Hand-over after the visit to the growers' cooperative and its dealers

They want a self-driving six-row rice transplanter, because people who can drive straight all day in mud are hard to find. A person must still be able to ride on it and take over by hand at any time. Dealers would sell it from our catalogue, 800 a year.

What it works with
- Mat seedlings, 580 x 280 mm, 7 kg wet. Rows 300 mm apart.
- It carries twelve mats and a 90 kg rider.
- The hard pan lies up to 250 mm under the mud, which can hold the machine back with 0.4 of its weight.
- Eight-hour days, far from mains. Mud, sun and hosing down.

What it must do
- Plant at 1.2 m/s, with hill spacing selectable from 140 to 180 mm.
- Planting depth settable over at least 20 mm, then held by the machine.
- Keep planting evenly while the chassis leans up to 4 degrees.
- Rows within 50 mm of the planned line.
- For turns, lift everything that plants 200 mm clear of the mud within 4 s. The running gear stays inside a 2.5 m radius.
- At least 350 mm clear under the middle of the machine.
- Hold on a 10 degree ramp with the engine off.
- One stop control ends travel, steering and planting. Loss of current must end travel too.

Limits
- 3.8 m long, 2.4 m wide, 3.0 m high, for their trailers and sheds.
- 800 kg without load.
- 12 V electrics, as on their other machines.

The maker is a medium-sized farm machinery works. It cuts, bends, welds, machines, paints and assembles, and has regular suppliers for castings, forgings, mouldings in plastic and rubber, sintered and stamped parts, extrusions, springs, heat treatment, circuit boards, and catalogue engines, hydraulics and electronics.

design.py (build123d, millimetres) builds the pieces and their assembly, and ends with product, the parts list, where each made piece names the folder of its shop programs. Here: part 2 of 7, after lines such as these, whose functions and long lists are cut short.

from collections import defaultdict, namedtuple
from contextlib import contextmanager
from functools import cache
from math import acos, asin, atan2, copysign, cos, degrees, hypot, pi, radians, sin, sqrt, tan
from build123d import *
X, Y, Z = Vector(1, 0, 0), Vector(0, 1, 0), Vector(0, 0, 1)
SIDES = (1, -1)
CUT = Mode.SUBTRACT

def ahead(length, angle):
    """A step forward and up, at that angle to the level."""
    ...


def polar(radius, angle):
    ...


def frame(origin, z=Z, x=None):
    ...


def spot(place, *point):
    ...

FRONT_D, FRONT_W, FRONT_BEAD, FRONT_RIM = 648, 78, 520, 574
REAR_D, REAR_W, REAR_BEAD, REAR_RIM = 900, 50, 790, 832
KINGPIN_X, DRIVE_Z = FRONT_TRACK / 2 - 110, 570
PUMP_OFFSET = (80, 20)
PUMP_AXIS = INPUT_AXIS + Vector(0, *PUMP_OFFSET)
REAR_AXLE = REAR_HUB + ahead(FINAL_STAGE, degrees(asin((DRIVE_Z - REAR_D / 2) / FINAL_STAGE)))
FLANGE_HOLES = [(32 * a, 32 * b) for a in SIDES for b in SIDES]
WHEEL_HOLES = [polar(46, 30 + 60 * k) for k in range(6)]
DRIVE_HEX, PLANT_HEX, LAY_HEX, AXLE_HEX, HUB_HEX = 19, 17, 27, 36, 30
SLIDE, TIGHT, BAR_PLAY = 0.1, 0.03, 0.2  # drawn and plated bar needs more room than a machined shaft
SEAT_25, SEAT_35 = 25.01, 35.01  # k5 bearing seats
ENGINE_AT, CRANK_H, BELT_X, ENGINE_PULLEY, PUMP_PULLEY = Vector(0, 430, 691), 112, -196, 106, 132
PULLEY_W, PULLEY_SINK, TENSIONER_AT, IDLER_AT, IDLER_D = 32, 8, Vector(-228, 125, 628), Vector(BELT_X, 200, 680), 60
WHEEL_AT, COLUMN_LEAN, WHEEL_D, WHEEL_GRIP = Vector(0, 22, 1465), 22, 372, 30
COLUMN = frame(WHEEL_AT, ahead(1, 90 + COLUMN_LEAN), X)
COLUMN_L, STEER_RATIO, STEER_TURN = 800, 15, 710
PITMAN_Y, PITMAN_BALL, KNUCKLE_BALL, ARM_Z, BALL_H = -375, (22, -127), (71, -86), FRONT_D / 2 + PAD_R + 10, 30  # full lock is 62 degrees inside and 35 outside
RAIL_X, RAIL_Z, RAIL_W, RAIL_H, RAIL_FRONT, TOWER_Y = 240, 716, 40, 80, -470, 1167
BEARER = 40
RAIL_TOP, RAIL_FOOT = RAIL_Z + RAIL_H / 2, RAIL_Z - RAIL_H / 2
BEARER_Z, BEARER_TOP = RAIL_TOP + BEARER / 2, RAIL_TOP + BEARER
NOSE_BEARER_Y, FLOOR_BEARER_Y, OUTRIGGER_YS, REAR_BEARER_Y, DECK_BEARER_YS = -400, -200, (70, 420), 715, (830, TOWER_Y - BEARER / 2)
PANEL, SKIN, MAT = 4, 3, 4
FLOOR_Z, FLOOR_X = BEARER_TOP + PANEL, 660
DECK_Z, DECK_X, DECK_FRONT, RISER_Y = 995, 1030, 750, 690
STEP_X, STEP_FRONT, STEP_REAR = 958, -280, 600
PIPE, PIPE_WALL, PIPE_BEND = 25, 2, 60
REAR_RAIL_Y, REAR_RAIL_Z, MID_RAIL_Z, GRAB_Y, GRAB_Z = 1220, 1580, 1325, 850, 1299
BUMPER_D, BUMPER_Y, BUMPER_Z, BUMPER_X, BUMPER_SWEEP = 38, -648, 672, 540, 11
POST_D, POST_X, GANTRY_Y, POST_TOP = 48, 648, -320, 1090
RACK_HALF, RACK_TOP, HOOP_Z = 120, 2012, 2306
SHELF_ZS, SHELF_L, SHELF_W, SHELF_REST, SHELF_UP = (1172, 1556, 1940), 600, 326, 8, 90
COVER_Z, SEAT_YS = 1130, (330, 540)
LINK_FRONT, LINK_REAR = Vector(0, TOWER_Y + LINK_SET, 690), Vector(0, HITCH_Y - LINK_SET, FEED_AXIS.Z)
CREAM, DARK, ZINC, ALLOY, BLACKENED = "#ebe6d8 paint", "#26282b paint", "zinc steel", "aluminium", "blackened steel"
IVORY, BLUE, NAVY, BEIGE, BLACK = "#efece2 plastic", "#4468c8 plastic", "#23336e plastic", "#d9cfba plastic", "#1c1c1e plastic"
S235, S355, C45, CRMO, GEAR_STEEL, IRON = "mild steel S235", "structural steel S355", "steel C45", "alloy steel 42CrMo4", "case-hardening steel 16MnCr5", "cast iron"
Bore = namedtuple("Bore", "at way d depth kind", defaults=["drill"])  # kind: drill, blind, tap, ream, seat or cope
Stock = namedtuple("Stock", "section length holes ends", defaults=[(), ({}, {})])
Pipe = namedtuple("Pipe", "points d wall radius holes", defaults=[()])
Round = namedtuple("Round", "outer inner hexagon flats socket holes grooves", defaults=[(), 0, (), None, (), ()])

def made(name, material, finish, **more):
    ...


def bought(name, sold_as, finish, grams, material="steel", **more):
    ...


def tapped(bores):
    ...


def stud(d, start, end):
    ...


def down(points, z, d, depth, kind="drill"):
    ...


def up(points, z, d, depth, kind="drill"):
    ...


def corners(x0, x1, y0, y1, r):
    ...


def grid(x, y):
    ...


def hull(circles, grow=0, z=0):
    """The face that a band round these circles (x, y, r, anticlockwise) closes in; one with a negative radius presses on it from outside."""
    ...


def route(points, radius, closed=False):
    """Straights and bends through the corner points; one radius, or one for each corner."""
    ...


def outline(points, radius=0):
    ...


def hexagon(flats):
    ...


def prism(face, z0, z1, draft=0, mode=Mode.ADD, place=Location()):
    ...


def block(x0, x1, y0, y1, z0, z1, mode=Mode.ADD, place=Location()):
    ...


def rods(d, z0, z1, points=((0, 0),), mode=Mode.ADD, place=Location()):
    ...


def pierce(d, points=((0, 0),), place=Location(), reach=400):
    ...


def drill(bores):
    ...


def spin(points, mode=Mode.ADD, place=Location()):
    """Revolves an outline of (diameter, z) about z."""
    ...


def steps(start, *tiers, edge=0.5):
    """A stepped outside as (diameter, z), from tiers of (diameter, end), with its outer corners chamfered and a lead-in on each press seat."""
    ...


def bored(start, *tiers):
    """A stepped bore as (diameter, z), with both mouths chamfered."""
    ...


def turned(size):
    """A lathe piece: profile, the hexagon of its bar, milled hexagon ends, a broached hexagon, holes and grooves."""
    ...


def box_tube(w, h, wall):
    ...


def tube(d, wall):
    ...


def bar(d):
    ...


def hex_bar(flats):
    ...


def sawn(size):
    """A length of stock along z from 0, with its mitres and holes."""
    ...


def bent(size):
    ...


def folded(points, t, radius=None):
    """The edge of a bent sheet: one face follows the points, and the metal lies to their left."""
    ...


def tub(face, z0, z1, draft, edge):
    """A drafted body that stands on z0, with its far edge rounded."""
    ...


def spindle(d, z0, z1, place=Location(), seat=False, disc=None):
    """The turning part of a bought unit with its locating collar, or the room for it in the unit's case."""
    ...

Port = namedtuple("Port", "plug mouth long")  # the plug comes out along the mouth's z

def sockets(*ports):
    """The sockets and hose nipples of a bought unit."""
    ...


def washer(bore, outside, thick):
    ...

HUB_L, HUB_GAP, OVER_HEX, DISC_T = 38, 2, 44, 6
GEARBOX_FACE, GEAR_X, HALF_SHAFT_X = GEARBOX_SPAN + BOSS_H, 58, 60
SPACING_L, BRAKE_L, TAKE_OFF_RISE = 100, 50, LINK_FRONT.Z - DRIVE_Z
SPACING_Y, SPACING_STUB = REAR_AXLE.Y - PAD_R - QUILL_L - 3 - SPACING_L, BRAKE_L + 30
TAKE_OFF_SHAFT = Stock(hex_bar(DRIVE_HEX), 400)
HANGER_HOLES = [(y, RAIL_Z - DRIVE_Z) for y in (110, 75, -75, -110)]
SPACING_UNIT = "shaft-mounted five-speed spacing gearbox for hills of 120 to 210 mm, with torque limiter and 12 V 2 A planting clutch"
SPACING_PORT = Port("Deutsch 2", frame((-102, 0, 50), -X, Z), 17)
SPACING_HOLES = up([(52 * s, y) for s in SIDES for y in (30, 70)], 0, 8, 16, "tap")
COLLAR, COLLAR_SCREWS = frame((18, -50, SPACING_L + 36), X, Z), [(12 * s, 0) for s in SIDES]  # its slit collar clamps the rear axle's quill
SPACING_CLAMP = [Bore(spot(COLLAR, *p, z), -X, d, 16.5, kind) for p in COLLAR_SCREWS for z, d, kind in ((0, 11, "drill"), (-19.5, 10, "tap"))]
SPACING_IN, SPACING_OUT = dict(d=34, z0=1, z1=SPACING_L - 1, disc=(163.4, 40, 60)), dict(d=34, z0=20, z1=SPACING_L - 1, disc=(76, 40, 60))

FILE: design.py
@bought("Spacing gearbox", SPACING_UNIT, ALLOY, 5200, "aluminium", threads=tapped(SPACING_HOLES + SPACING_CLAMP))
def make_spacing_gearbox():
    with BuildPart() as case:
        add(tub(hull([(0, 0, 88), (0, TAKE_OFF_RISE, 48)]), 0, SPACING_L, 0, 12))
        rods(84, SPACING_L, SPACING_L + 60)
        block(-24, 24, -12, 14, -36, 0, place=COLLAR * Rot(0, 0, 180))
        rods(64.88, SPACING_L + 3, SPACING_L + 60, mode=CUT)
        block(-1.5, 1.5, -70, 0, SPACING_L + 8, SPACING_L + 60, CUT)
        sockets(SPACING_PORT)
        spindle(**SPACING_IN, seat=True)
        spindle(**SPACING_OUT, place=Pos(0, TAKE_OFF_RISE), seat=True)
        pierce(30)
        rods(30, 30, SPACING_L, [(0, TAKE_OFF_RISE)], CUT)
        drill(SPACING_HOLES + SPACING_CLAMP)
    return case.part


@bought("Spacing input", SPACING_UNIT, "steel", 2400)
def make_spacing_input():
    with BuildPart() as shaft:
        spindle(**SPACING_IN)
        prism(hexagon(DRIVE_HEX), -SPACING_STUB, 1)
        prism(hexagon(DRIVE_HEX + SLIDE), SPACING_L - 30, SPACING_L, mode=CUT)
    return shaft.part


@bought("Spacing output", SPACING_UNIT, "steel", 1000)
def make_spacing_output():
    with BuildPart() as shaft:
        spindle(**SPACING_OUT)
        prism(hexagon(DRIVE_HEX + BAR_PLAY), LINK_FRONT.Y - 30 - TAKE_OFF_SHAFT.length - SPACING_Y, SPACING_L, mode=CUT)
    return shaft.part


BRAKE_UNIT = "sealed multi-disc brake 200 N m, worked by a cable, with return and compensating springs"
BRAKE_CAM, BRAKE_ARM, BRAKE_LUG, BRAKE_DISC = (50, 0), 55, 112, dict(d=34, z0=2 - BRAKE_L, z1=-2, disc=(102, -32, -10))
BRAKE_CAM_SHAFT = dict(d=12, z0=-BRAKE_L - 2, z1=-34, disc=(18, -44, -40))


@bought("Brake housing", BRAKE_UNIT, DARK, 1600, "aluminium")
def make_brake_housing():
    with BuildPart() as case:
        add(tub(hull([(0, 0, 70)]), 0, -BRAKE_L, 0, 4))
        prism(hull(corners(-64, 64, -42, 82, 12)), -8, 0)
        block(40, BRAKE_LUG + 6, -BRAKE_ARM - 8, -BRAKE_ARM + 14, 4 - BRAKE_L, 14 - BRAKE_L)
        block(BRAKE_LUG, BRAKE_LUG + 6, -BRAKE_ARM - 8, -BRAKE_ARM + 8, -BRAKE_L - 13, 4 - BRAKE_L)
        pierce(6.2, place=frame((BRAKE_LUG, -BRAKE_ARM, -BRAKE_L - 5), X), reach=8)
        spindle(**BRAKE_DISC, seat=True)
        spindle(**BRAKE_CAM_SHAFT, place=Pos(*BRAKE_CAM), seat=True)
        pierce(30)
        pierce(9, [b.at[:2] for b in SPACING_HOLES])
        rods(14, -BRAKE_L, -8, [b.at[:2] for b in SPACING_HOLES], CUT)
    return case.part


@bought("Brake disc", BRAKE_UNIT, "steel", 1100)
def make_brake_disc():
    with BuildPart() as disc:
        spindle(**BRAKE_DISC)
        prism(hexagon(DRIVE_HEX + SLIDE), -BRAKE_L, 0, mode=CUT)
    return disc.part


@bought("Brake lever", BRAKE_UNIT, ZINC, 80)
def make_brake_lever():
    with BuildPart() as lever:
        spindle(**BRAKE_CAM_SHAFT)
        prism(hull([(0, 0, 11), (0, -BRAKE_ARM, 7)]), -BRAKE_L - 8, -BRAKE_L - 2)
    return lever.part


# The hydrostatic unit stands on its flange at z = 0; x points forward and y up.
HST_UNIT = "hydrostatic transmission, 18 cc piston pump and 45 cc hydraulic motor, with a swash plate sprung to neutral and a 3 cc gear pump that draws through its case"
HST_L, HST_PUMP, HST_FOOT = 78, (-PUMP_OFFSET[0], PUMP_OFFSET[1]), -60
SWASH = frame((0, HST_FOOT, HST_L / 2), -Y, X)
SERVO_HOLES = [(36 * s, 0) for s in SIDES]
HST_HOLES = [Bore(spot(SWASH, *p), Y, 6, 14, "tap") for p in SERVO_HOLES]
PUMP_PORTS = Port("fitting", frame((20, 85, 62), X, Y), 17), Port("fitting", frame((-22, 120, HST_L + 15), Z, X), 17)
PULLEY_SEAT = -BELT_X - GEARBOX_FACE
PULLEY_HUB, HST_SINK = (-PULLEY_W / 2, PULLEY_W / 2 - PULLEY_SINK), 10
PUMP_END = down([(0, 0)], PULLEY_SEAT + PULLEY_HUB[1] - 1, 8, 23, "tap")


@bought("Hydrostatic unit", HST_UNIT, "#55585c paint", 9500, "cast iron", threads=tapped(HST_HOLES))
def make_hydrostatic_unit():
    with BuildPart() as case:
        prism(hull([(-38, -50, 10), (46, -50, 10), (36, 40, 20), (*HST_PUMP, 50)]), 0, HST_L)
        prism(hull(corners(-56, 5, 44, 134, 10)), 14, HST_L)
        sockets(*PUMP_PORTS)
        spindle(34, 1, 60, seat=True)
        rods(30, 0, 5, mode=CUT)
        spindle(25, 20, HST_L, Pos(*HST_PUMP), seat=True, disc=(31, 40, 44))
        rods(12.1, -12, 0, mode=CUT, place=SWASH)
        pierce(9, FLANGE_HOLES)
        drill(HST_HOLES + down(FLANGE_HOLES, HST_L, 14, HST_SINK))
    return case.part


@bought("Hydraulic motor shaft", HST_UNIT, "steel", 360)
def make_hydraulic_motor_shaft():
    with BuildPart() as shaft:
        spindle(34, 1, 60)
        prism(hexagon(DRIVE_HEX + SLIDE), 0, 30.2, mode=CUT)
    return shaft.part


@bought("Pump shaft", HST_UNIT, "steel", 320, threads=tapped(PUMP_END))
def make_pump_shaft():
    with BuildPart() as shaft:
        spindle(25, 20, PULLEY_SEAT + PULLEY_HUB[0], disc=(31, 40, 44))
        prism(hexagon(DRIVE_HEX), PULLEY_SEAT + PULLEY_HUB[0], PUMP_END[0].at[2])
        drill(PUMP_END)
    return shaft.part


SERVO_UNIT = "rotary servo actuator 12 V 3 A, 20 N m, with a magnetic clutch that lets go without current, absolute encoder, CAN"
SERVO_PORT = Port("M12 5", frame((0, 36, 38), Y, X), 11)


@bought("Speed actuator", SERVO_UNIT, BLACK, 900, "aluminium")
def make_speed_actuator():
    with BuildPart() as case:
        prism(hull(corners(-46, 46, -26, 26, 10)), 0, 8)
        add(tub(hull(corners(-26, 26, -26, 26, 10)), 8, 60, 0, 5))
        sockets(SERVO_PORT)
        spindle(12, 0, 30, seat=True, disc=(18, 12, 16))
        pierce(6.6, SERVO_HOLES)
    return case.part


@bought("Speed actuator shaft", SERVO_UNIT, "steel", 42)
def make_speed_actuator_shaft():
    with BuildPart() as shaft:
        spindle(12, -11.8, 30, disc=(18, 12, 16))
    return shaft.part


OIL_TANK_AT, OIL_TANK, OIL_TANK_HOLES = Vector(-415, 570, RAIL_TOP - 4), (170, 230, 200), down(grid(40, 90), 0, 8, 14, "tap")
SUCTION_PORT, RETURN_PORT, FAN_PORT = Port("fitting", frame((60, -132, -120), -Y, X), 17), Port("fitting", frame((55, 132, -35), Y, X), 17), Port("Deutsch 2", frame((60, 131, -125), Y, X), 17)


@bought("Oil tank", "hydraulic tank 5 l with filter, filler breather and air-blast cooler 35 W/K, fan 12 V 2 A", DARK, 3800, "aluminium", threads=tapped(OIL_TANK_HOLES))
def make_oil_tank():
    (w, l, h), side = OIL_TANK, frame((-OIL_TANK[0] / 2, 20, -110), -X, Y)
    with BuildPart() as tank:
        add(tub(hull(corners(-w / 2, w / 2, -l / 2, l / 2, 12)), 0, -h, 0, 10))
        rods(140, 0, 25, place=side)
        for d in (50, 80, 110):
            spin([(d, 5), (d + 18, 5), (d + 18, 25), (d, 25)], CUT, side)
        rods(36, -20, 30, place=frame((-w / 2, -80, -45), Z - X))
        sockets(SUCTION_PORT, RETURN_PORT, FAN_PORT)
        drill(OIL_TANK_HOLES)
    return tank.part


ENGINE_UNIT = "air-cooled V-twin petrol engine (motor) 620 cc, 13.5 kW at 3600 rpm, electric start, 20 A alternator"
ENGINE_FEET, CRANK = grid(110, 135), frame((0, 0, CRANK_H), -X, Y)
CRANK_END = down([(0, 0)], PULLEY_HUB[1] - 1 - BELT_X, 8, 23, "tap")
ENGINE_PORT, FUEL_PORT = Port("Superseal 2", frame((60, -124, 170), -Y, X), 16), Port("fitting", frame((-48, -122, 150), -Y, X), 14)
STARTER_STUDS = [frame((90, -166, z), -Y, X) for z in (118, 92)]
EXHAUST_Z = 75
SILENCER_HOLES = [Bore((50 * s, 110, EXHAUST_Z), -Y, 8, 16, "tap") for s in SIDES]


@bought("Engine", ENGINE_UNIT, "#6b6e72 paint", 38000, "aluminium", threads=tapped(SILENCER_HOLES))
def make_engine():
    with BuildPart() as engine:
        prism(hull(corners(-130, 130, -155, 155, 20)), 0, 12)
        add(tub(hull(corners(-165, 120, -110, 110, 45)), 12, 230, 0, 40))
        for side in SIDES:
            barrel = frame((-20 + 15 * side, 0, CRANK_H), ahead(1, 90 + 35 * side), X)
            rods(96, 60, 230, place=barrel)
            for fin in range(5):
                prism(hull(corners(-62, 62, -58, 58, 16)), 150 + 16 * fin, 155 + 16 * fin, place=barrel)
            prism(hull(corners(-55, 55, -48, 48, 18)), 230, 270, place=barrel)
        rods(270, 120, 195, place=frame((0, 0, 150), X))  # fan shroud
        add(tub(hull(corners(-100, 150, -52, 52, 25)), 228, 385, 0, 15))  # carburettor and air cleaner
        rods(70, -20, 110, place=frame((0, -128, 105), X))  # starter
        block(70, 108, -166, -140, 80, 130)
        for place in STARTER_STUDS:
            rods(6, 0, 12, place=place)
        sockets(ENGINE_PORT, FUEL_PORT)
        spindle(28, -60, 165, CRANK, seat=True, disc=(110, -20, 60))
        rods(9, 0, 12, ENGINE_FEET, CUT)
        drill(SILENCER_HOLES)
    return engine.part


@bought("Crankshaft", ENGINE_UNIT, "steel", 7000, threads=tapped(CRANK_END))
def make_crankshaft():
    with BuildPart() as shaft:
        spindle(28, -60, PULLEY_HUB[0] - BELT_X, disc=(110, -20, 60))
        prism(hexagon(DRIVE_HEX), PULLEY_HUB[0] - BELT_X, CRANK_END[0].at[2])
        drill(CRANK_END)
    return shaft.part


DRUM_Y, DRUM_D, DRUM_L = 208, 76, 340
HEADER = Pipe([(0, 116, EXHAUST_Z), (0, DRUM_Y - EXHAUST_Z, EXHAUST_Z), (0, DRUM_Y, 0)], 30, 0, 30)  # slopes down to the drum, away from the floor's edge
SHIELD_T, SHIELD_GAP, SHIELD_END_GAP, SHIELD_FRONT, SHIELD_FOOT, APRON_TOP = 6, 20, 10, 158, -11, 18
SHIELD_POST_D, SHIELD_POST_X = 10, 120


@bought("Silencer", "exhaust silencer for a 620 cc twin with a full-length stand-off heat shield, 6 mm thick, of mineral fibre in stainless skins", "stainless steel", 3500)
def make_silencer():
    reach, half, drum = DRUM_D / 2 + SHIELD_GAP, DRUM_L / 2 + SHIELD_END_GAP, frame((0, DRUM_Y, 0), X)
    rear, knee = DRUM_Y + reach, reach * tan(radians(45 / 2))
    roof, side = [(SHIELD_FRONT, knee + rear - SHIELD_FRONT), (rear, knee), (rear, SHIELD_FOOT)], Location(Plane.YZ)
    with BuildPart() as silencer:
        block(-65, 65, 110, 116, 58, 92)
        bent(HEADER)
        rods(DRUM_D, -DRUM_L / 2, DRUM_L / 2, place=drum)
        rods(26, -90, 0, [(-120, DRUM_Y)])
        rods(SHIELD_POST_D, -half, half, place=drum)
        rods(SHIELD_POST_D, 0, reach + SHIELD_T / 2, [(SHIELD_POST_X * s, 0) for s in SIDES], place=frame(drum.position, Y + Z, X))
        prism(folded(roof, SHIELD_T, reach), -half - SHIELD_T, half + SHIELD_T, place=side)  # shades floor, cover and deck; open below and toward the engine for its cooling air
        for s in SIDES:
            prism(outline([*roof, (SHIELD_FRONT, SHIELD_FOOT)], [0, reach, 0, 0]), half * s, (half + SHIELD_T) * s, place=side)
        block(-half, half, SHIELD_FRONT, SHIELD_FRONT + SHIELD_T, SHIELD_FOOT, APRON_TOP)  # the apron shades the engine's rear mounts
        pierce(9, [(50 * s, -EXHAUST_Z) for s in SIDES], frame((0, 113, 0), Y, X), 4)
    return silencer.part


MOUNT_H = ENGINE_AT.Z - RAIL_FOOT


@bought("Engine mount", "silicone bobbin mount 40 x 15 with two M8 studs", "black rubber", 70, threads=stud(8, (0, 0, 0), (0, 0, -18)) + stud(8, (0, 0, MOUNT_H), (0, 0, MOUNT_H + 24)))
def make_engine_mount():
    with BuildPart() as mount:
        rods(40, 0, MOUNT_H)
        rods(8, -18, MOUNT_H + 24)
    return mount.part


RIBS, RIB_PITCH, RIB_DEEP, RIB_FLOOR, BELT_BACK = 8, 3.56, 3.4, 0.7, 2.5  # ISO 9982 section PK, grooves of 40 degrees


def pulley(d):
    return Round(steps(PULLEY_HUB[0], (d, PULLEY_W / 2)), bored(PULLEY_HUB[0], (DRIVE_HEX - 0.5, PULLEY_HUB[1]), (32, PULLEY_W / 2)), socket=(DRIVE_HEX + SLIDE, *PULLEY_HUB))


def vees(d):
    mouth = RIB_FLOOR / 2 + RIB_DEEP * tan(radians(20))
    return [[(d, z - mouth), (d - 2 * RIB_DEEP, z - RIB_FLOOR / 2), (d - 2 * RIB_DEEP, z + RIB_FLOOR / 2), (d, z + mouth)] for z in (RIB_PITCH * (k - (RIBS - 1) / 2) for k in range(RIBS))]


@made("Engine pulley", C45, ZINC)
def make_engine_pulley():
    with BuildPart() as wheel:
        turned(pulley(ENGINE_PULLEY))
        for vee in vees(ENGINE_PULLEY):
            spin(vee, CUT)
    return wheel.part


@made("Pump pulley", C45, ZINC)
def make_pump_pulley():
    with BuildPart() as wheel:
        turned(pulley(PUMP_PULLEY))
        for vee in vees(PUMP_PULLEY):
            spin(vee, CUT)
    return wheel.part


@bought("V belt", "aramid-cord V-ribbed belt 8PK 1460", "black rubber", 240, "rubber")
def make_v_belt():
    """Its back; the ribs lie in the grooves"""
    wheels = [(PUMP_AXIS.Y, PUMP_AXIS.Z, PUMP_PULLEY / 2), (IDLER_AT.Y, IDLER_AT.Z, -IDLER_D / 2 - BELT_BACK), (ENGINE_AT.Y, ENGINE_AT.Z + CRANK_H, ENGINE_PULLEY / 2)]
    with BuildPart() as belt:
        prism(Face(hull(wheels, BELT_BACK).outer_wire(), [hull(wheels, 0.02).outer_wire()]), -RIBS * RIB_PITCH / 2, RIBS * RIB_PITCH / 2)
    return belt.part


TENSIONER_UNIT = "belt tensioner with a rubber torsion spring, 350 N, and a 60 mm flat pulley on ball bearings"
IDLER_ON = IDLER_AT - TENSIONER_AT


@bought("Belt tensioner", TENSIONER_UNIT, DARK, 520, threads=tapped(up([(0, 0)], 0, 12, 22, "tap")))
def make_belt_tensioner():
    arm = IDLER_ON.X + PULLEY_W / 2 + 2
    with BuildPart() as tensioner:
        rods(44, 0, arm)
        prism(hull([(0, 0, 24), (IDLER_ON.Y, IDLER_ON.Z, 14)]), arm, arm + 7)
        spindle(17, -PULLEY_W / 2, PULLEY_W / 2 + 2, Pos(IDLER_ON.Y, IDLER_ON.Z, IDLER_ON.X))
        drill(up([(0, 0)], 0, 12, 22, "tap"))
    return tensioner.part


@bought("Tension pulley", TENSIONER_UNIT, BLACK, 200)
def make_tension_pulley():
    with BuildPart() as wheel:
        rods(IDLER_D, -PULLEY_W / 2, PULLEY_W / 2)
        spindle(17, -PULLEY_W / 2, PULLEY_W / 2 + 2, seat=True)
    return wheel.part


# ==== Wheels

RIM_T, SPOKE_D, SPOKE_FROM, SPOKES = 4, 25, 70, 6


def rim_band(d, width, t=RIM_T):
    with BuildPart() as band:
        spin([(d - 2 * t, -width / 2), (d, -width / 2), (d, width / 2), (d - 2 * t, width / 2)])
    return band.part


@made("Front rim", S235, "#4b4a48 paint")
def make_front_rim():
    return rim_band(FRONT_RIM, FRONT_W - 38)


@made("Rear rim", S235, "#4b4a48 paint")
def make_rear_rim():
    return rim_band(REAR_RIM, REAR_W - 20)


@made("Front disc", S355, "#4b4a48 paint")
def make_front_disc():
    with BuildPart() as disc:
        rods(FRONT_RIM - 2 * RIM_T - 0.4, -DISC_T / 2, DISC_T / 2)
        pierce(56)
        pierce(13, WHEEL_HOLES)
        pierce(90, [polar(175, 60 * k) for k in range(6)])
    return disc.part


@made("Rear disc", S355, "#4b4a48 paint")
def make_rear_disc():
    with BuildPart() as disc:
        prism(outline([polar(190, 360 / SPOKES * k) for k in range(SPOKES)], 20), -DISC_T / 2, DISC_T / 2)
        for k in range(SPOKES):
            block(SPOKE_FROM, 200, -SPOKE_D / 2 - 0.1, SPOKE_D / 2 + 0.1, -DISC_T, DISC_T, CUT, Rot(0, 0, 360 / SPOKES * k))
        pierce(56)
        pierce(13, WHEEL_HOLES)
    return disc.part


SPOKE = Stock(tube(SPOKE_D, 2.5), REAR_RIM / 2 - RIM_T - SPOKE_FROM - 0.3)


@made("Spoke", S355, "#4b4a48 paint")
def make_spoke():
    with BuildPart() as spoke:
        sawn(SPOKE)
    return spoke.part


def front_wheel_core():
    """The welded wheel as the tyre's mould takes it."""
    with BuildPart() as core:
        add(make_front_rim())
        rods(FRONT_RIM - RIM_T, -DISC_T / 2, DISC_T / 2)
    return core.part


def rear_wheel_core():
    with BuildPart() as core:
        add(make_rear_rim())
        for k in range(SPOKES):
            rods(SPOKE_D, SPOKE_FROM, REAR_RIM / 2 - RIM_T / 2, place=frame((0, 0, 0), Vector(polar(1, 360 / SPOKES * k))))
    return core.part


@made("Front tyre", "rubber NR", "#33312f rubber")
def make_front_tyre():
    half, tip, lugs = FRONT_W / 2, FRONT_D / 2, 18
    with BuildPart() as tyre:
        spin([(FRONT_BEAD, 9 - half), (FRONT_BEAD + 44, 5 - half), (FRONT_D - 52, -20), (FRONT_D - 42, 0), (FRONT_D - 52, 20), (FRONT_BEAD + 44, half - 5), (FRONT_BEAD, half - 9)])
        for side in SIDES:
            with BuildPart(mode=Mode.PRIVATE) as lug:
                loft([Pos(0, 0, z) * outline([(tip - 52, front - 4), (sqrt(top**2 - front**2), front), (sqrt(top**2 - back**2), back), (tip - 52, back + 4)]) for z, front, back, top in ((-4 * side, -9, 19, tip), (half * side, 5, 19, tip - 12))])
            with PolarLocations(0, lugs, 90 / lugs * (1 - side)):
                add(lug.part)
        add(front_wheel_core(), mode=CUT)
    return tyre.part


@made("Rear tyre", "rubber NR", "#33312f rubber")
def make_rear_tyre():
    half, tip, paddles = REAR_W / 2, REAR_D / 2, 12
    with BuildPart() as tyre:
        spin([(REAR_BEAD, 5 - half), (REAR_BEAD + 26, -half), (REAR_D - 50, -14), (REAR_D - 40, 0), (REAR_D - 50, 14), (REAR_BEAD + 26, half), (REAR_BEAD, half - 5)])
        for start, reach, root in ((0, 48, 50), (180 / paddles, 18, 36)):
            lug = extrude(outline([(tip - root, -11), (tip, -6), (tip, 6), (tip - root, 11)]), reach, both=True, mode=Mode.PRIVATE)
            with PolarLocations(0, paddles, start):
                add(lug)
        add(rear_wheel_core(), mode=CUT)
    return tyre.part


# ==== Steering linkage

BOOSTER_UNIT = "hydraulic steering booster with 15:1 reducer and a magnet under its sensor pad"
BOOSTER_AT = Vector(0, PITMAN_Y, RAIL_FOOT)
BOOSTER_H = 66
BOOSTER_COLUMN = Pos(-BOOSTER_AT) * COLUMN * Pos(0, 0, -COLUMN_L)
SENSOR_HOLES = [(22 * s, 0) for s in SIDES]
BOOSTER_FEET = [(x * s, y) for s in SIDES for x, y in ((85, 5), (55, -65))]
BOOSTER_HOLES = [*up(BOOSTER_FEET, 0, 10, 18, "tap"), *down(SENSOR_HOLES, BOOSTER_H, 5, 10, "tap")]
BOOSTER_PORTS = [Port("fitting", frame((*polar(122, angle), z), Vector(*polar(1, angle), rise)), 18) for angle, z, rise in ((145, 40, 0), (172, 48, 0.35))]
BRIDGE_T, BRIDGE_W, BOOSTER_EYE = 1.5, 12, BOOSTER_COLUMN * frame((0, 32.2, 120), Y, Z)
TIE_BRIDGE = Pipe([(x * s, 0, z + BRIDGE_T / 2) for s in SIDES for x, z in ((20, 0), (8, 0), (5, 7))[::s]], 0, 0, 3)


@made("Tie bridge", S235, DARK)
def make_tie_bridge():
    with BuildPart() as bridge:
        sweep(Face.make_rect(BRIDGE_T, BRIDGE_W, Plane(Vector(TIE_BRIDGE.points[0]), Z, -X)), Wire(route(TIE_BRIDGE.points, TIE_BRIDGE.radius)))
    return bridge.part


SECTOR = dict(d=30, z0=ARM_Z + 8 - RAIL_FOOT, z1=50, disc=(200, 28, BOOSTER_COLUMN.position.Z - 1.4))
SECTOR_END = up([(0, 0)], ARM_Z + 1 - RAIL_FOOT, 10, 28, "tap")


@bought("Steering booster", BOOSTER_UNIT, DARK, 7000, threads=tapped(BOOSTER_HOLES))
def make_steering_booster():
    with BuildPart() as case:
        add(tub(hull([(0, 0, 108), (0, 100, 44)]), 0, BOOSTER_H, 0, 8))
        rods(50, ARM_Z + 40 - RAIL_FOOT, 0)
        rods(66, 0, 150, place=BOOSTER_COLUMN)
        sockets(*BOOSTER_PORTS)
        add(BOOSTER_EYE * make_tie_bridge())
        spindle(**SECTOR, seat=True)
        spindle(26, 0, 110, BOOSTER_COLUMN, seat=True)
        rods(34.15, 110, 150, mode=CUT, place=BOOSTER_COLUMN)
        drill(BOOSTER_HOLES)
    return case.part


@bought("Booster input", BOOSTER_UNIT, "steel", 400)
def make_booster_input():
    with BuildPart() as shaft:
        spindle(26, 0, 110)
        prism(hexagon(PLANT_HEX + SLIDE), 80, 110, mode=CUT)
    return shaft.part


@bought("Sector shaft", BOOSTER_UNIT, "steel", 2600, threads=tapped(SECTOR_END))
def make_sector_shaft():
    with BuildPart() as shaft:
        spindle(**SECTOR)
        prism(hexagon(24), SECTOR["z0"] - 7, SECTOR["z0"])
        drill(SECTOR_END)
    return shaft.part


@made("Pitman arm", S355, DARK)
def make_pitman_arm():
    with BuildPart() as arm:
        balls = [(PITMAN_BALL[0] * s, PITMAN_BALL[1]) for s in SIDES]
        prism(hull([(0, 0, 30), *[(*p, 16) for p in balls[::-1]]]), 0, 8)
        prism(hexagon(24 + SLIDE), 0, 8, mode=CUT)
        pierce(10.2, balls)
    return arm.part


@made("Steering arm", S355, DARK)
def make_steering_arm():
    with BuildPart() as arm:
        prism(hull([(0, 0, 58), (*KNUCKLE_BALL, 16)]), -4, 4)
        pierce(74.4)
        pierce(8.5, FLANGE_HOLES)
        pierce(10.2, [KNUCKLE_BALL])
    return arm.part


BALL_UNIT = "angle ball joint DIN 71802, M10 stud, M12 socket"
SOCKET_THREAD = [Bore((40, 0, 0), -X, 12, 22, "tap")]
TIE_SPAN = hypot(KINGPIN_X + KNUCKLE_BALL[0] - PITMAN_BALL[0], KNUCKLE_BALL[1] - PITMAN_Y - PITMAN_BALL[1])
TIE_L = round(TIE_SPAN - 44)
TIE_ROD = Pipe([(0, 0, -TIE_L / 2), (0, 0, TIE_L / 2)], 12, 0, 0)


@bought("Ball stud", BALL_UNIT, ZINC, 45, threads=stud(10, (0, 0, 8 - BALL_H), (0, 0, -14 - BALL_H)))
def make_ball_stud():
    with BuildPart() as ball:
        Sphere(9)
        rods(10, -14 - BALL_H, 0)
        prism(hexagon(16), 8 - BALL_H, 14 - BALL_H)
    return ball.part


@bought("Ball socket", BALL_UNIT, ZINC, 70, threads=tapped(SOCKET_THREAD))
def make_ball_socket():
    with BuildPart() as socket:
        rods(28, -8, 13)
        rods(19, 8, 40, place=frame((0, 0, 0), X))
        Sphere(9.05, mode=CUT)
        rods(13, -12, 0, mode=CUT)
        drill(SOCKET_THREAD)
    return socket.part


@made("Tie rod", C45, ZINC, threads=[t for s in SIDES for t in stud(12, (0, 0, s * TIE_L / 2), (0, 0, s * (TIE_L / 2 - 30)))])
def make_tie_rod():
    with BuildPart() as rod:
        bent(TIE_ROD)
    return rod.part


# ==== Steering motor and wheel, along the column from the wheel's middle

MOTOR_D, MOTOR_TOP, MOTOR_FLOOR, STATOR_D, STATOR_Z, SLEEVE_PIN, SHAFT_FOOT = 160, -32, -106, 140, (-66, -40), -71, 80.5 - COLUMN_L
MOTOR_SCREWS, DRIVER_SCREWS, WHEEL_SCREWS = [polar(75, 45 + 90 * k) for k in range(4)], [polar(58, 30 + 120 * k) for k in range(3)], [polar(25, 90 + 120 * k) for k in range(3)]
MOTOR_CABLE, MOTOR_PORT = Bore((0, MOTOR_D / 2, -78), -Y, 16, 13, "tap"), Port("M12 power 4", Pos(0, 0, 14), 10)
MOTOR_HOUSING = Round(steps(-146, (56, MOTOR_FLOOR - 8), (MOTOR_D, MOTOR_TOP), edge=1), bored(-146, (34.1, -122), (30, -120), (41, -118), (47, MOTOR_FLOOR), (136, STATOR_Z[0]), (STATOR_D + 0.06, MOTOR_TOP)),
                      holes=[*down(MOTOR_SCREWS, MOTOR_TOP, 4, 10, "tap"), *up(DRIVER_SCREWS, MOTOR_FLOOR - 8, 3, 8, "tap"), MOTOR_CABLE, *[Bore((28 * s, 0, -135), X * -s, 6, 12, "tap") for s in SIDES]])
COVER_GROOVE, COVER_RING = 137.7, 1.5
MOTOR_COVER = Round(steps(MOTOR_TOP - 4, (STATOR_D - 0.06, MOTOR_TOP), (MOTOR_D, MOTOR_TOP + 5), (120, -20)), bored(MOTOR_TOP - 4, (47, -24), (41, -20)), holes=down(MOTOR_SCREWS, MOTOR_TOP + 5, 4.5, 5),
                    grooves=[(COVER_GROOVE, MOTOR_TOP - 3, MOTOR_TOP - 1)])
MOTOR_SLEEVE = Round(steps(-118, (SEAT_25, MOTOR_FLOOR), (30.94, -76), (39.94, -40), (31, MOTOR_TOP - 4), (SEAT_25, -19)), bored(-118, (20.5, -65), (PLANT_HEX - 0.5, -19)), socket=(PLANT_HEX - TIGHT, -65, -19),
                     holes=[Bore((0, 20, SLEEVE_PIN), -Y, 5, 40, "ream")])
WHEEL_BOSS = Round(steps(-19, (70, -2)), bored(-19, (PLANT_HEX - 0.5, -2)), socket=(PLANT_HEX + SLIDE, -19, -2), holes=down(WHEEL_SCREWS, -2, 6, 17, "tap"))
COLUMN_TUBE = Stock(tube(34, 3), COLUMN_L - 110 - 122)
STEERING_SHAFT = Stock(hex_bar(PLANT_HEX), -2 - SHAFT_FOOT, [*down([(0, 0)], -2 - SHAFT_FOOT, 8, 23, "tap"), Bore((0, PLANT_HEX / 2, SLEEVE_PIN - SHAFT_FOOT), -Y, 5, PLANT_HEX, "ream")])


@made("Motor housing", "aluminium 6061-T6", "#3a3d44 paint")
def make_motor_housing():
    with BuildPart() as housing:
        turned(MOTOR_HOUSING)
    return housing.part


@made("Motor cover", "aluminium 6061-T6", "#3a3d44 paint")
def make_motor_cover():
    with BuildPart() as cover:
        turned(MOTOR_COVER)
    return cover.part


@made("Motor sleeve", C45, BLACKENED)
def make_motor_sleeve():
    with BuildPart() as sleeve:
        turned(MOTOR_SLEEVE)
    return sleeve.part


@made("Wheel boss", C45, BLACKENED)
def make_wheel_boss():
    with BuildPart() as boss:
        turned(WHEEL_BOSS)
    return boss.part


@made("Column tube", S235, DARK)
def make_column_tube():
    with BuildPart() as piece:
        sawn(COLUMN_TUBE)
    return piece.part


@bought("Cover ring", "O-ring 136 x 1.5 NBR 70", "black rubber", 1, "rubber NBR")
def make_cover_ring():
    with BuildPart() as ring:
        Torus((COVER_GROOVE + COVER_RING) / 2, COVER_RING / 2)
    return ring.part


@made("Steering shaft", C45, ZINC)
def make_steering_shaft():
    with BuildPart() as shaft:
        sawn(STEERING_SHAFT)
    return shaft.part


TORQUE_MOTOR = "frameless torque motor 140 x 26, 12 V 10 A, 10 N m"


@bought("Steering stator", TORQUE_MOTOR, "copper", 1500)
def make_steering_stator():
    with BuildPart() as stator:
        add(washer(92, STATOR_D, STATOR_Z[1] - STATOR_Z[0]))
        pierce(9, [polar(56, 20 * k) for k in range(18)])
    return stator.part


@bought("Steering rotor", TORQUE_MOTOR, "steel", 700)
def make_steering_rotor():
    return washer(40, 91, STATOR_Z[1] - STATOR_Z[0])


@bought("Motor socket", "M12 power panel socket with leads, M16 x 1.5", "nickel", 22, "brass", threads=stud(16, (0, 0, 0), (0, 0, -11)))
def make_motor_socket():
    with BuildPart() as shell:
        rods(16, -11, 0)
        prism(hexagon(19), 0, 4)
        sockets(MOTOR_PORT)
    return shell.part


@bought("Encoder ring", "magnetic encoder ring 31 x 62 x 3", BLACK, 25, "ferrite")
def make_encoder_ring():
    return washer(31, 62, 3)


@bought("Board spacer", "nylon spacer 3.2 x 6 x 5", "white plastic", 0.2, "PA6")
def make_board_spacer():
    return washer(3.2, 6, 5)


BOARD_T, DRIVER_D, DRIVER_BORE = 1.6, 130, 48
SOCKET_PADS, PHASE_PADS = [(6 * k - 9, 42) for k in range(4)], [(-56, 6 - 6 * k) for k in range(3)]

@made("Driver board", "FR4", "green")
def make_driver_board():
    with BuildPart() as board:
        rods(DRIVER_D, 0, BOARD_T)
        pierce(DRIVER_BORE)
        pierce(3.2, DRIVER_SCREWS)
        pierce(1.7, SOCKET_PADS + PHASE_PADS)
    return board.part


WHEEL_R, WHEEL_SPOKES = (WHEEL_D - WHEEL_GRIP) / 2, (15, 165, 270)


@made("Wheel spider", S235, DARK)
def make_wheel_spider():
    with BuildPart() as spider:
        spin([(2 * WHEEL_R - 14, -2), (2 * WHEEL_R + 14, -2), (2 * WHEEL_R + 14, 2), (2 * WHEEL_R - 14, 2)])
        rods(100, -2, 2)
        for angle in WHEEL_SPOKES:
            block(0, WHEEL_R, -12, 12, -2, 2, place=Rot(0, 0, angle))
        pierce(26)
        pierce(6.6, WHEEL_SCREWS)
    return spider.part


def wheel_foam():
    with BuildPart() as foam:
        Torus(WHEEL_R, WHEEL_GRIP / 2, rotation=(0, 0, 90))
        spin([(76, 0), (80, -14), (124, -14), (136, 0), (124, 18), (80, 18)])
        for angle in WHEEL_SPOKES:
            loft([Rot(0, 0, angle) * frame((r, 0, 0), X, Y) * outline([(-w, 0), (6 - w, -h), (w - 6, -h), (w, 0), (w - 6, h), (6 - w, h)]) for r, w, h in ((44, 40, 12), (WHEEL_R - 2, 22, 9))])
    return foam.part


@made("Steering wheel", "foam", BLACK)
def make_steering_wheel():
    with BuildPart() as wheel:
        add(wheel_foam())
        add(make_wheel_spider(), mode=CUT)
    return wheel.part


LEVER_UNIT = "column switch with two friction-held Hall levers and a 12 V 10 A key switch, clamp-on"
LEVER_Z, LEVER_PORT = -168, Port("Deutsch 6", frame((0, 42, 0), Y, X), 17)
LEVER_SOCKET = down([(0, 0)], 62, 12, 16, "tap")
SPEED_LEVER = Pipe([(-48, 0, 0), (-150, 0, 0), (-254, -30, 40), (-254, -45, 110)], 12, 0, 25)
LIFT_LEVER = Pipe([(48, 0, 0), (148, 0, 0), (152, 0, 75)], 12, 0, 25)


@bought("Lever unit", LEVER_UNIT, BLACK, 260, "PA6")
def make_lever_unit():
    with BuildPart() as case:
        prism(hull(corners(-60, 60, -26, 26, 14)), -16, 16)
        rods(22, 20, 34, place=frame((-34, 0, 0), Y))  # key switch
        block(-36, -32, 34, 54, -10, 10)
        sockets(LEVER_PORT)
        pierce(34)
        for side in SIDES:
            spindle(20, 30, 62, frame((0, 0, 0), X * side), seat=True)
    return case.part


@bought("Lever spindle", LEVER_UNIT, "steel", 40, threads=tapped(LEVER_SOCKET))
def make_lever_spindle():
    with BuildPart() as shaft:
        spindle(20, 30, 62)
        drill(LEVER_SOCKET)
    return shaft.part


@made("Speed lever", C45, DARK, threads=stud(12, (-48, 0, 0), (-64, 0, 0)))
def make_speed_lever():
    with BuildPart() as lever:
        bent(SPEED_LEVER)
    return lever.part


@made("Lift lever", C45, DARK, threads=stud(12, (48, 0, 0), (64, 0, 0)))
def make_lift_lever():
    with BuildPart() as lever:
        bent(LIFT_LEVER)
    return lever.part


@bought("Speed grip", "push-on pistol grip with a ribbed bore for a 12 mm lever", "#f0542d plastic", 90, "PP")
def make_speed_grip():
    with BuildPart() as grip:
        spin([(0, -50), (22, -50), (26, -22), (44, -14), (48, 22), (0, 22)])
        add(tub(hull(corners(-38, 28, -25, 25, 20)), 14, 44, 0, 10))
        rods(11.92, -50, 0, mode=CUT)
    return grip.part


@bought("Lever knob", "push-on taper knob with a ribbed bore for a 12 mm lever", BLACK, 15, "PP")
def make_lever_knob():
    with BuildPart() as knob:
        spin([(11.92, 0), (11.92, -35), (19, -35), (26, 5), (18, 14), (0, 14), (0, 0)])
    return knob.part


# ==== Welded frame

def across(z, d=6.6, reach=BEARER / 2, way=Y, kind="drill"):
    """A hole square through stock that lies along z."""
    return Bore(Vector(0, 0, z) + way * reach, -way, d, 2 * reach, kind)


def cope(centre, way, d=PIPE):
    return Bore(Vector(centre) - way * 22, way, d + 0.2, 44, "cope")


SQUARE, HEAVY_SQUARE = box_tube(BEARER, BEARER, 2), box_tube(BEARER, BEARER, 3)
RAIL_IN, RAIL_OUT = RAIL_X - RAIL_W / 2, RAIL_X + RAIL_W / 2
NOTCH = 8  # a coped end stops this far from the middle of the tube that it meets
FLOOR_BOLTS = [(s * x, y) for s in SIDES for x, y in ((300, NOSE_BEARER_Y), (440, NOSE_BEARER_Y), (440, FLOOR_BEARER_Y), *[(440, y) for y in OUTRIGGER_YS])]
STEP_BOLT_X, DECK_BOLT_X, WING_BOLT_X = 810, 480, 840
STEP_RIM_Z, DECK_RIM_Z = BEARER_Z + 5, DECK_Z - 15
AXLE_BOLT_YS = [y + dy for y in (0, REAR_AXLE.Y) for dy, _ in HANGER_HOLES]
FRAME_RAIL = Stock(box_tube(RAIL_W, RAIL_H, 3), TOWER_Y - RAIL_FRONT, [across(y - RAIL_FRONT, 22, way=X) for y in AXLE_BOLT_YS])
NOSE_BEARER = Stock(SQUARE, 470 - RAIL_IN, [across(x - RAIL_IN) for x in (300, 440)])
OUTRIGGER = Stock(SQUARE, STEP_X - NOTCH - RAIL_IN, [*[across(x - RAIL_IN) for x in (440, STEP_BOLT_X)], cope((0, 5, STEP_X - RAIL_IN), X)])
FLOOR_BEARER = Stock(SQUARE, 1000)
RAIL_SLEEVE = Stock(bar(22), RAIL_W, down([(0, 0)], RAIL_W, 12, 28, "tap"))
STRINGER_H, STEP_STRINGER_XS, DECK_STRINGER_XS = 30, (700, 810, 915), (700, 798, 896, 994)
STRINGER = box_tube(20, STRINGER_H, 2)
FRONT_STRINGER, STEP_STRINGER, DECK_STRINGER = (Stock(STRINGER, b - a - BEARER) for a, b in ((FLOOR_BEARER_Y, OUTRIGGER_YS[0]), OUTRIGGER_YS, DECK_BEARER_YS))
TAIL_STRINGER = Stock(STRINGER, STEP_REAR - OUTRIGGER_YS[1] - (BEARER + PIPE) / 2 - 4.5)
RIM_STAY = Stock(box_tube(30, STRINGER_H, 2), DECK_BEARER_YS[0] - BEARER / 2 - DECK_FRONT - NOTCH, [cope((0, 0, -NOTCH), X)])
CROSS_TUBE = Stock(HEAVY_SQUARE, 2 * RAIL_OUT)
UPRIGHT = Stock(SQUARE, DECK_Z - BEARER - BEARER_TOP)
DECK_BEARER = Stock(HEAVY_SQUARE, 2 * (DECK_X - NOTCH), [*[across(DECK_X - NOTCH + s * x) for s in SIDES for x in (DECK_BOLT_X, WING_BOLT_X)], *[cope((0, 5, DECK_X - NOTCH + s * DECK_X), X) for s in SIDES]])
BUMPER_BACK = BUMPER_Y + RAIL_X * tan(radians(BUMPER_SWEEP)) + BUMPER_D / 2 / cos(radians(BUMPER_SWEEP))
BUMPER_STAY = Stock(box_tube(40, 20, 2), 200, ends=({"mitre": BUMPER_SWEEP}, {}))


@made("Frame rail", S235, DARK)
def make_frame_rail():
    with BuildPart() as rail:
        sawn(FRAME_RAIL)
    return rail.part


@made("Rail sleeve", S235, DARK, threads=tapped(RAIL_SLEEVE.holes))
def make_rail_sleeve():
    with BuildPart() as sleeve:
        sawn(RAIL_SLEEVE)
    return sleeve.part


@made("Front stringer", S235, DARK)
def make_front_stringer():
    with BuildPart() as stringer:
        sawn(FRONT_STRINGER)
    return stringer.part


@made("Step stringer", S235, DARK)
def make_step_stringer():
    with BuildPart() as stringer:
        sawn(STEP_STRINGER)
    return stringer.part


@made("Tail stringer", S235, DARK)
def make_tail_stringer():
    with BuildPart() as stringer:
        sawn(TAIL_STRINGER)
    return stringer.part


@made("Deck stringer", S235, CREAM)
def make_deck_stringer():
    with BuildPart() as stringer:
        sawn(DECK_STRINGER)
    return stringer.part


@made("Rim stay", S235, CREAM)
def make_rim_stay():
    with BuildPart() as stay:
        sawn(RIM_STAY)
    return stay.part


@made("Nose bearer", S235, DARK)
def make_nose_bearer():
    with BuildPart() as bearer:
        sawn(NOSE_BEARER)
    return bearer.part


@made("Outrigger", S355, DARK)
def make_outrigger():
    with BuildPart() as outrigger:
        sawn(OUTRIGGER)
    return outrigger.part


@made("Floor bearer", S235, DARK)
def make_floor_bearer():
    with BuildPart() as bearer:
        sawn(FLOOR_BEARER)
    return bearer.part


@made("Cross tube", S355, DARK)
def make_cross_tube():
    with BuildPart() as piece:
        sawn(CROSS_TUBE)
    return piece.part


@made("Upright", S355, DARK)
def make_upright():
    with BuildPart() as upright:
        sawn(UPRIGHT)
    return upright.part


@made("Deck bearer", S355, CREAM)
def make_deck_bearer():
    with BuildPart() as bearer:
        sawn(DECK_BEARER)
    return bearer.part


@made("Bumper stay", S235, DARK)
def make_bumper_stay():
    with BuildPart() as stay:
        sawn(BUMPER_STAY)
    return stay.part


PLATE = 5


@made("Tower brace", S235, DARK)
def make_tower_brace():
    back = TOWER_Y - BEARER
    with BuildPart() as brace:
        prism(outline([(back - 117, RAIL_TOP), (back, RAIL_TOP), (back, RAIL_TOP + 194), (back - 8, RAIL_TOP + 194), (back - 117, RAIL_TOP + 8)]), -3, 3)
    return brace.part


@made("Engine plate", S235, DARK)
def make_engine_plate():
    with BuildPart() as plate:
        prism(hull(corners(-RAIL_X, RAIL_X, -165, 165, 10)), -PLATE, 0)
        prism(hull(corners(-170, 170, -90, 90, 40)), -PLATE, 0, mode=CUT)
        extrude([hull([(x, y - 10, 4.5), (x, y + 10, 4.5)]) for x, y in ENGINE_FEET], -PLATE, mode=CUT)  # the engine slides to bring the tensioner into its range
    return plate.part


@made("Booster plate", S235, DARK)
def make_booster_plate():
    with BuildPart() as plate:
        prism(outline([(-RAIL_IN, -110), (RAIL_IN, -110), (RAIL_IN, 28), (40, 28), (40, -30), (-40, -30), (-40, 28), (-RAIL_IN, 28)], 8), -PLATE, 0)
        pierce(11, BOOSTER_FEET)
    return plate.part


@made("Tensioner plate", S235, DARK)
def make_tensioner_plate():
    with BuildPart() as plate:
        prism(outline([(-24, -24), (24, -24), (45, RAIL_FOOT - TENSIONER_AT.Z), (-45, RAIL_FOOT - TENSIONER_AT.Z)], [12, 12, 0, 0]), -6, 0)
        pierce(13)
    return plate.part


@made("Tank plate", S235, DARK)
def make_tank_plate():
    with BuildPart() as plate:
        prism(hull(corners(-60, 60, OUTRIGGER_YS[1] - OIL_TANK_AT.Y - 10, REAR_BEARER_Y - OIL_TANK_AT.Y + 10, 8)), 0, RAIL_TOP - OIL_TANK_AT.Z)
        pierce(9, [b.at[:2] for b in OIL_TANK_HOLES])
        pierce(30, FLOOR_BOLTS[-1:], Pos(-OIL_TANK_AT.X, -OIL_TANK_AT.Y))
    return plate.part


@made("Belly guard", S235, DARK)
def make_belly_guard():
    with BuildPart() as guard:
        prism(folded([(-530, RAIL_FOOT - 20), (-530, 590), (-470, 552), (-420, 552)], 2, 4), -300, 300)
    return guard.part


TRAY_AT = Vector(0, sum(DECK_BEARER_YS) / 2, BEARER_TOP + 3)
BATTERY_AT, VALVE_AT = TRAY_AT + Vector(70, 0, 0), TRAY_AT + Vector(-150, 0, 0)
BATTERY_HOLES, VALVE_HOLES = [(120 * s, 0) for s in SIDES], [(45 * s, 0) for s in SIDES]
BATTERY, BATTERY_POSTS, POST_STEP = (207, 175, 175), [(x * s, -64) for x in (80, 48) for s in SIDES], 152
BATTERY_STOP = Stock(bar(10), 150)


@made("Battery stop", S235, DARK)
def make_battery_stop():
    with BuildPart() as stop:
        sawn(BATTERY_STOP)
    return stop.part


@made("Battery tray", S235, DARK)
def make_battery_tray():
    with BuildPart() as tray:
        prism(hull(corners(-215, 215, -165, 165, 10)), -3, 0)
        pierce(6.6, BATTERY_HOLES, Pos(BATTERY_AT - TRAY_AT))
        pierce(6.6, VALVE_HOLES, Pos(VALVE_AT - TRAY_AT))
    return tray.part


STRAP_T, STRAP_W, STRAP_X = 1.5, 30, BATTERY[0] / 2 + 1
STRAP = Pipe([(x * s, y + STRAP_T / 2) for s in SIDES for x, y in ((133, 0), (STRAP_X, 0), (STRAP_X, BATTERY[2]))[::s]], 0, 0, 3, [Bore((x, STRAP_T, 0), -Y, 6.6, STRAP_T) for x, _ in BATTERY_HOLES])


@made("Battery strap", S235, ZINC)
def make_battery_strap():
    with BuildPart() as strap:
        sweep(Face.make_rect(STRAP_T, STRAP_W, Plane(Vector(STRAP.points[0]), Y, -X)), Wire(route(STRAP.points, STRAP.radius)))
        drill(STRAP.holes)
    return strap.part


@bought("Battery", "lead-acid battery 12 V 45 Ah with starter studs and a tap fused at 35 A", BLACK, 11500, "PP")
def make_battery():
    with BuildPart() as battery:
        add(tub(hull(corners(-BATTERY[0] / 2, BATTERY[0] / 2, -BATTERY[1] / 2, BATTERY[1] / 2, 6)), 0, BATTERY[2], 0, 3))
        block(-110, 110, -90, -40, POST_STEP, BATTERY[2], CUT)
        rods(6, POST_STEP, POST_STEP + 14, BATTERY_POSTS)
    return battery.part


SEAT_BOLT_X, HOOP_T = 200, 8


@made("Seat hoop", S235, DARK)
def make_seat_hoop():
    half, top = RAIL_X - HOOP_T / 2, COVER_Z - PANEL - HOOP_T
    with BuildPart() as hoop:
        prism(folded([(-half, RAIL_TOP), (-half, top), (half, top), (half, RAIL_TOP)], HOOP_T), -20, 20)
        drill(SEAT_HOOP_HOLES)
    return hoop.part


BAFFLE_X, BAFFLE_ZS = RAIL_X + HOOP_T / 2, (860, 1060)
SEAT_HOOP_HOLES = [*[Bore((SEAT_BOLT_X * s, COVER_Z - PANEL, 0), -Y, 8, HOOP_T, "tap") for s in SIDES], *[Bore((BAFFLE_X, z, 0), -X, 6, HOOP_T, "tap") for z in BAFFLE_ZS]]

# ==== Brake pedal with its parking latch, drawn as (rearward, up) from its pivot

PEDAL, PEDAL_T, PEDAL_HALF, PEDAL_L, PEDAL_TRAVEL = frame((-290, -45, 700), X, Y), 8, 11, 215, 18
PAD_SET = 32  # the stem passes outside the frame rail, so the pad stands 32 further from the middle
PEDAL_GAP, PEDAL_WEB, CABLE_EYE, SWITCH_UP, HEEL_DOWN = PEDAL_T + 0.6, 62, 48, 24, 34
LATCH_AT, LATCH_L, LATCH_REST, LATCH_SHUT = (29, 132), 47, -27.9, 200  # shut, it lies past centre on the upper pin
PEDAL_PINS = [(PEDAL_HALF + 4.05, 116.2), tuple(spot(Rot(0, 0, PEDAL_TRAVEL), -PEDAL_HALF - 4.05, 80, 0))[:2]]
PEDAL_SPRING = dict(wire=2, outer=18, active_coils=10, free_length=66, fitted_length=PEDAL_WEB - PEDAL_HALF)
PEDAL_THREADS = [*down([(0, SWITCH_UP)], 6, 12, 6, "tap"), *down([(0, -HEEL_DOWN)], 6, 8, 6, "tap")]
SWITCH_PORT = Port("Superseal 2", frame((24, 0, 18), X, Y), 17)


@made("Brake pedal", S355, DARK)
def make_brake_pedal():
    with BuildPart() as pedal:
        w = PEDAL_HALF
        prism(outline([(-w, -HEEL_DOWN - 10), (w, -HEEL_DOWN - 10), (w, PEDAL_L - w), (-w, PEDAL_L + w)], [4, 1, 0, 0]), -PEDAL_T / 2, PEDAL_T / 2)
        prism(hull(corners(0, w + 8, -HEEL_DOWN - 5, 5 - HEEL_DOWN, 2)), -PEDAL_T / 2, PEDAL_T / 2)
        rods(32, -PEDAL_T / 2, PEDAL_T / 2)
        pierce(10.2)
        pierce(6, [(0, CABLE_EYE)])
    return pedal.part


@made("Pedal pad", S235, DARK)
def make_pedal_pad():
    with BuildPart() as pad:
        prism(hull(corners(-42, 42, -28, 28, 10)), 0, 4)
        pierce(8, grid(21, 13) + grid(7, 13))
    return pad.part


@made("Pedal cheek", S235, DARK)
def make_pedal_cheek():
    with BuildPart() as cheek:
        back, top = OUTRIGGER_YS[0] - BEARER / 2 - PEDAL.position.Y, BEARER_TOP - 4 - PEDAL.position.Z
        prism(outline([(-15, -18), (PEDAL_WEB, -18), (PEDAL_WEB, 64), (back, 64), (back, top), (41, top), (41, LATCH_AT[1] + 11), (16, LATCH_AT[1] + 11), (4, 120), (4, top), (-52, top), (-52, 58), (-15, 22)], [8, 0, 1, 0, 0, 4, 8, 8, 8, 4, 8, 8, 20]), 0, 4)
        pierce(6.2, [LATCH_AT])
        drill(CHEEK_PINS)
    return cheek.part


CHEEK_PINS = [*down(PEDAL_PINS, 4, 8, 4, "ream"), *down([(0, 0)], 4, 10, 4, "ream")]


@made("Cable stop", S235, DARK)
def make_cable_stop():
    with BuildPart() as web:
        prism(hull(corners(-15, 15, -HEEL_DOWN - 13, CABLE_EYE + 14, 4)), 0, 6)
        pierce(6.2, [(0, CABLE_EYE)])
        drill(PEDAL_THREADS)
    return web.part


@made("Parking latch", S355, "#f0542d paint")
def make_parking_latch():
    with BuildPart() as latch:
        prism(hull([(0, 0, 6), (LATCH_L, 0, 6)]), -PEDAL_T / 2, PEDAL_T / 2)
        rods(18, -PEDAL_T / 2, PEDAL_T / 2)
        pierce(6.3)
    return latch.part


@made("Pedal spring", "spring steel", ZINC)
def make_pedal_spring():
    return coil(PEDAL_SPRING)


@bought("Brake switch", "sealed plunger switch M12, 12 V 10 A, shut while it is pressed", BLACK, 45, "PA6", threads=stud(12, (0, 0, 0), (0, 0, -5.8)))
def make_brake_switch():
    with BuildPart() as switch:
        spin([(0, PEDAL_HALF - PEDAL_WEB - 6), (7, PEDAL_HALF - PEDAL_WEB - 6), (7, -5.8), (12, -5.8), (12, 0), (22, 0), (22, 30), (0, 30)])
        sockets(SWITCH_PORT)
    return switch.part


# ==== Bumper, steps, rails and gantry


def mirrored(points):
    return [(-x, y, z) for x, y, z in points[::-1] if x] + list(points)


def bumper_y(x):
    return BUMPER_Y + x * tan(radians(BUMPER_SWEEP))


BUMPER_BOW = 500
BUMPER = Pipe(mirrored([(0, BUMPER_Y, BUMPER_Z), (BUMPER_X, bumper_y(BUMPER_X), BUMPER_Z), (BUMPER_X, -365, BUMPER_Z)]), BUMPER_D, 2, [100, BUMPER_BOW, 100])
LOOP_X, LOOP_D = 270, 16
STEP_LOOP = Pipe(mirrored([(66, 0, -97), (126, 0, 10)]), LOOP_D, 0, 30)
STEP_RIM = Pipe([(FLOOR_X + 15, STEP_FRONT, 0), (STEP_X, STEP_FRONT, 0), (STEP_X, STEP_REAR, 0), (FLOOR_X + 15, STEP_REAR, 0)], PIPE, PIPE_WALL, 50)
LADDER_HALF = (OUTRIGGER_YS[1] - OUTRIGGER_YS[0]) / 2
LADDER = Pipe([(x, LADDER_HALF * s, z) for s in SIDES for x, z in ((905, RAIL_TOP), (905, 660), (985, 530))[::s]], 22, 2, 45)
DECK_RIM = Pipe([(FLOOR_X + 5, DECK_FRONT, 0), (DECK_X, DECK_FRONT, 0), (DECK_X, REAR_RAIL_Y + 30, 0)], PIPE, PIPE_WALL, 50)
REAR_RAIL = Pipe(mirrored([(DECK_X, REAR_RAIL_Y, REAR_RAIL_Z), (DECK_X, REAR_RAIL_Y, DECK_RIM_Z + NOTCH)]), PIPE, PIPE_WALL, PIPE_BEND, [cope((DECK_X * s, REAR_RAIL_Y, DECK_RIM_Z), Y) for s in SIDES])
MID_RAIL = Stock(tube(PIPE, PIPE_WALL), 2 * (DECK_X - NOTCH), [cope((0, 0, DECK_X - NOTCH + s * DECK_X), Y) for s in SIDES])
GRAB_HANDLE = Pipe([(0, REAR_RAIL_Y - NOTCH, GRAB_Z), (0, GRAB_Y + 20, GRAB_Z), (0, GRAB_Y + 20, DECK_RIM_Z + NOTCH)], PIPE, PIPE_WALL, PIPE_BEND,
                   [cope((0, REAR_RAIL_Y, GRAB_Z), Z), cope((0, GRAB_Y + 20, DECK_RIM_Z), Y)])
GRAB_GRIP, MID_STEP_T = Stock(tube(32, 3.5), 190), 8
RACK_FOOT_T, CAP_HOLES = 10, [(38 * s, 0) for s in SIDES]
POST = Pipe(mirrored([(POST_X, GANTRY_Y, RAIL_FOOT - POST_D / 2), (POST_X, GANTRY_Y, POST_TOP - RACK_FOOT_T)]), POST_D, 3, 180)
RACK = Pipe([(0, RACK_HALF * s, z) for s in SIDES for z in (POST_TOP + RACK_FOOT_T, RACK_TOP)[::s]], PIPE, 2.5, 45,
            [Bore((0, (RACK_HALF + PIPE / 2) * s, z), Y * -s, 8.2, PIPE) for s in SIDES for z in SHELF_ZS])
HOOP = Pipe(mirrored([(POST_X, GANTRY_Y, HOOP_Z), (POST_X, GANTRY_Y, RACK_TOP + NOTCH)]), PIPE, PIPE_WALL, 95, [cope((POST_X * s, GANTRY_Y, RACK_TOP), Y) for s in SIDES])
MARKER_L, MARKER_Z, MARKER_SWING, MARKER_DROP = 340, 800, 15, 440
MARKER_ARM = Stock(bar(16), MARKER_L, [across(MARKER_L - 14, 8, 8, kind="tap")])
MARKER_ROD = Pipe([(0, 0, 8), (0, 0, -MARKER_DROP)], 8, 0, 0)
POLE_AT = Vector(0, BUMPER_Y + BUMPER_BOW * (1 / cos(radians(BUMPER_SWEEP)) - 1), BUMPER_Z + BUMPER_D / 2)
POLE_SOCKET = Round(steps(0, (26, 36), edge=1.5), holes=down([(0, 0)], 36, 10, 22, "tap"))
POLE = Pipe([(0, 0, 16), (0, 0, 260), (178, 0, 660)], 10, 0, 300)
POLE_END = frame(POLE.points[-1], Vector(POLE.points[-1]) - Vector(POLE.points[-2]))
POLE_TIP = Round(steps(-30, (21, 105), edge=4), holes=up([(0, 0)], -30, 10, 33, "tap"))


@made("Bumper", S235, CREAM)
def make_bumper():
    with BuildPart() as bumper:
        bent(BUMPER)
    return bumper.part


@made("Step loop", S235, CREAM)
def make_step_loop():
    with BuildPart() as loop:
        bent(STEP_LOOP)
    return loop.part


@made("Step rim", S235, CREAM)
def make_step_rim():
    with BuildPart() as rim:
        bent(STEP_RIM)
    return rim.part


@made("Ladder", S235, CREAM)
def make_ladder():
    with BuildPart() as ladder:
        bent(LADDER)
    return ladder.part


@made("Deck rim", S235, CREAM)
def make_deck_rim():
    with BuildPart() as rim:
        bent(DECK_RIM)
    return rim.part


@made("Rear rail", S235, CREAM)
def make_rear_rail():
    with BuildPart() as rail:
        bent(REAR_RAIL)
    return rail.part


@made("Mid rail", S235, CREAM)
def make_mid_rail():
    with BuildPart() as rail:
        sawn(MID_RAIL)
    return rail.part


@made("Grab handle", S235, CREAM)
def make_grab_handle():
    with BuildPart() as handle:
        bent(GRAB_HANDLE)
    return handle.part


@made("Grab grip", "TPE", "#45b0c4 rubber")
def make_grab_grip():
    with BuildPart() as grip:
        sawn(GRAB_GRIP)
    return grip.part


@made("Post", S235, CREAM)
def make_post():
    with BuildPart() as post:
        bent(POST)
    return post.part


@made("Rack", S235, CREAM)
def make_rack():
    with BuildPart() as rack:
        bent(RACK)
    return rack.part


@made("Hoop", S235, CREAM)
def make_hoop():
    with BuildPart() as hoop:
        bent(HOOP)
    return hoop.part


@made("Marker arm", S235, CREAM, threads=tapped(MARKER_ARM.holes))
def make_marker_arm():
    with BuildPart() as arm:
        sawn(MARKER_ARM)
    return arm.part


@made("Marker rod", S235, "#d9c84a paint", threads=stud(8, (0, 0, 8), (0, 0, -12)))
def make_marker_rod():
    with BuildPart() as rod:
        bent(MARKER_ROD)
    return rod.part


@made("Pole socket", S235, DARK, threads=tapped(POLE_SOCKET.holes))
def make_pole_socket():
    with BuildPart() as socket:
        turned(POLE_SOCKET)
    return socket.part


@made("Centre pole", S235, DARK, threads=stud(10, (0, 0, 16), (0, 0, 40)) + stud(10, POLE_END.position, spot(POLE_END, 0, 0, -31)))
def make_centre_pole():
    with BuildPart() as pole:
        bent(POLE)
    return pole.part


@made("Pole tip", "acetal (POM)", "#f4513d plastic", threads=tapped(POLE_TIP.holes))
def make_pole_tip():
    with BuildPart() as tip:
        turned(POLE_TIP)
    return tip.part


@made("Rack foot", S235, CREAM)
def make_rack_foot():
    with BuildPart() as foot:
        prism(hull([(0, -RACK_HALF, 22), (*CAP_HOLES[0], 16), (0, RACK_HALF, 22), (*CAP_HOLES[1], 16)]), 0, RACK_FOOT_T)
        pierce(11, CAP_HOLES)
    return foot.part


@made("Post cap", S235, CREAM)
def make_post_cap():
    with BuildPart() as cap:
        prism(hull(corners(-54, 54, -24, 28, 16)), -RACK_FOOT_T, 0)
        pierce(11, CAP_HOLES)
    return cap.part


@made("Mid step", S355, CREAM)
def make_mid_step():
    with BuildPart() as step:
        prism(folded([(0, 8), (0, -155), (-80, -155)], MID_STEP_T), -100, 100)
        block(-5, 10, -112, 10, -74, 74, CUT)
    return step.part
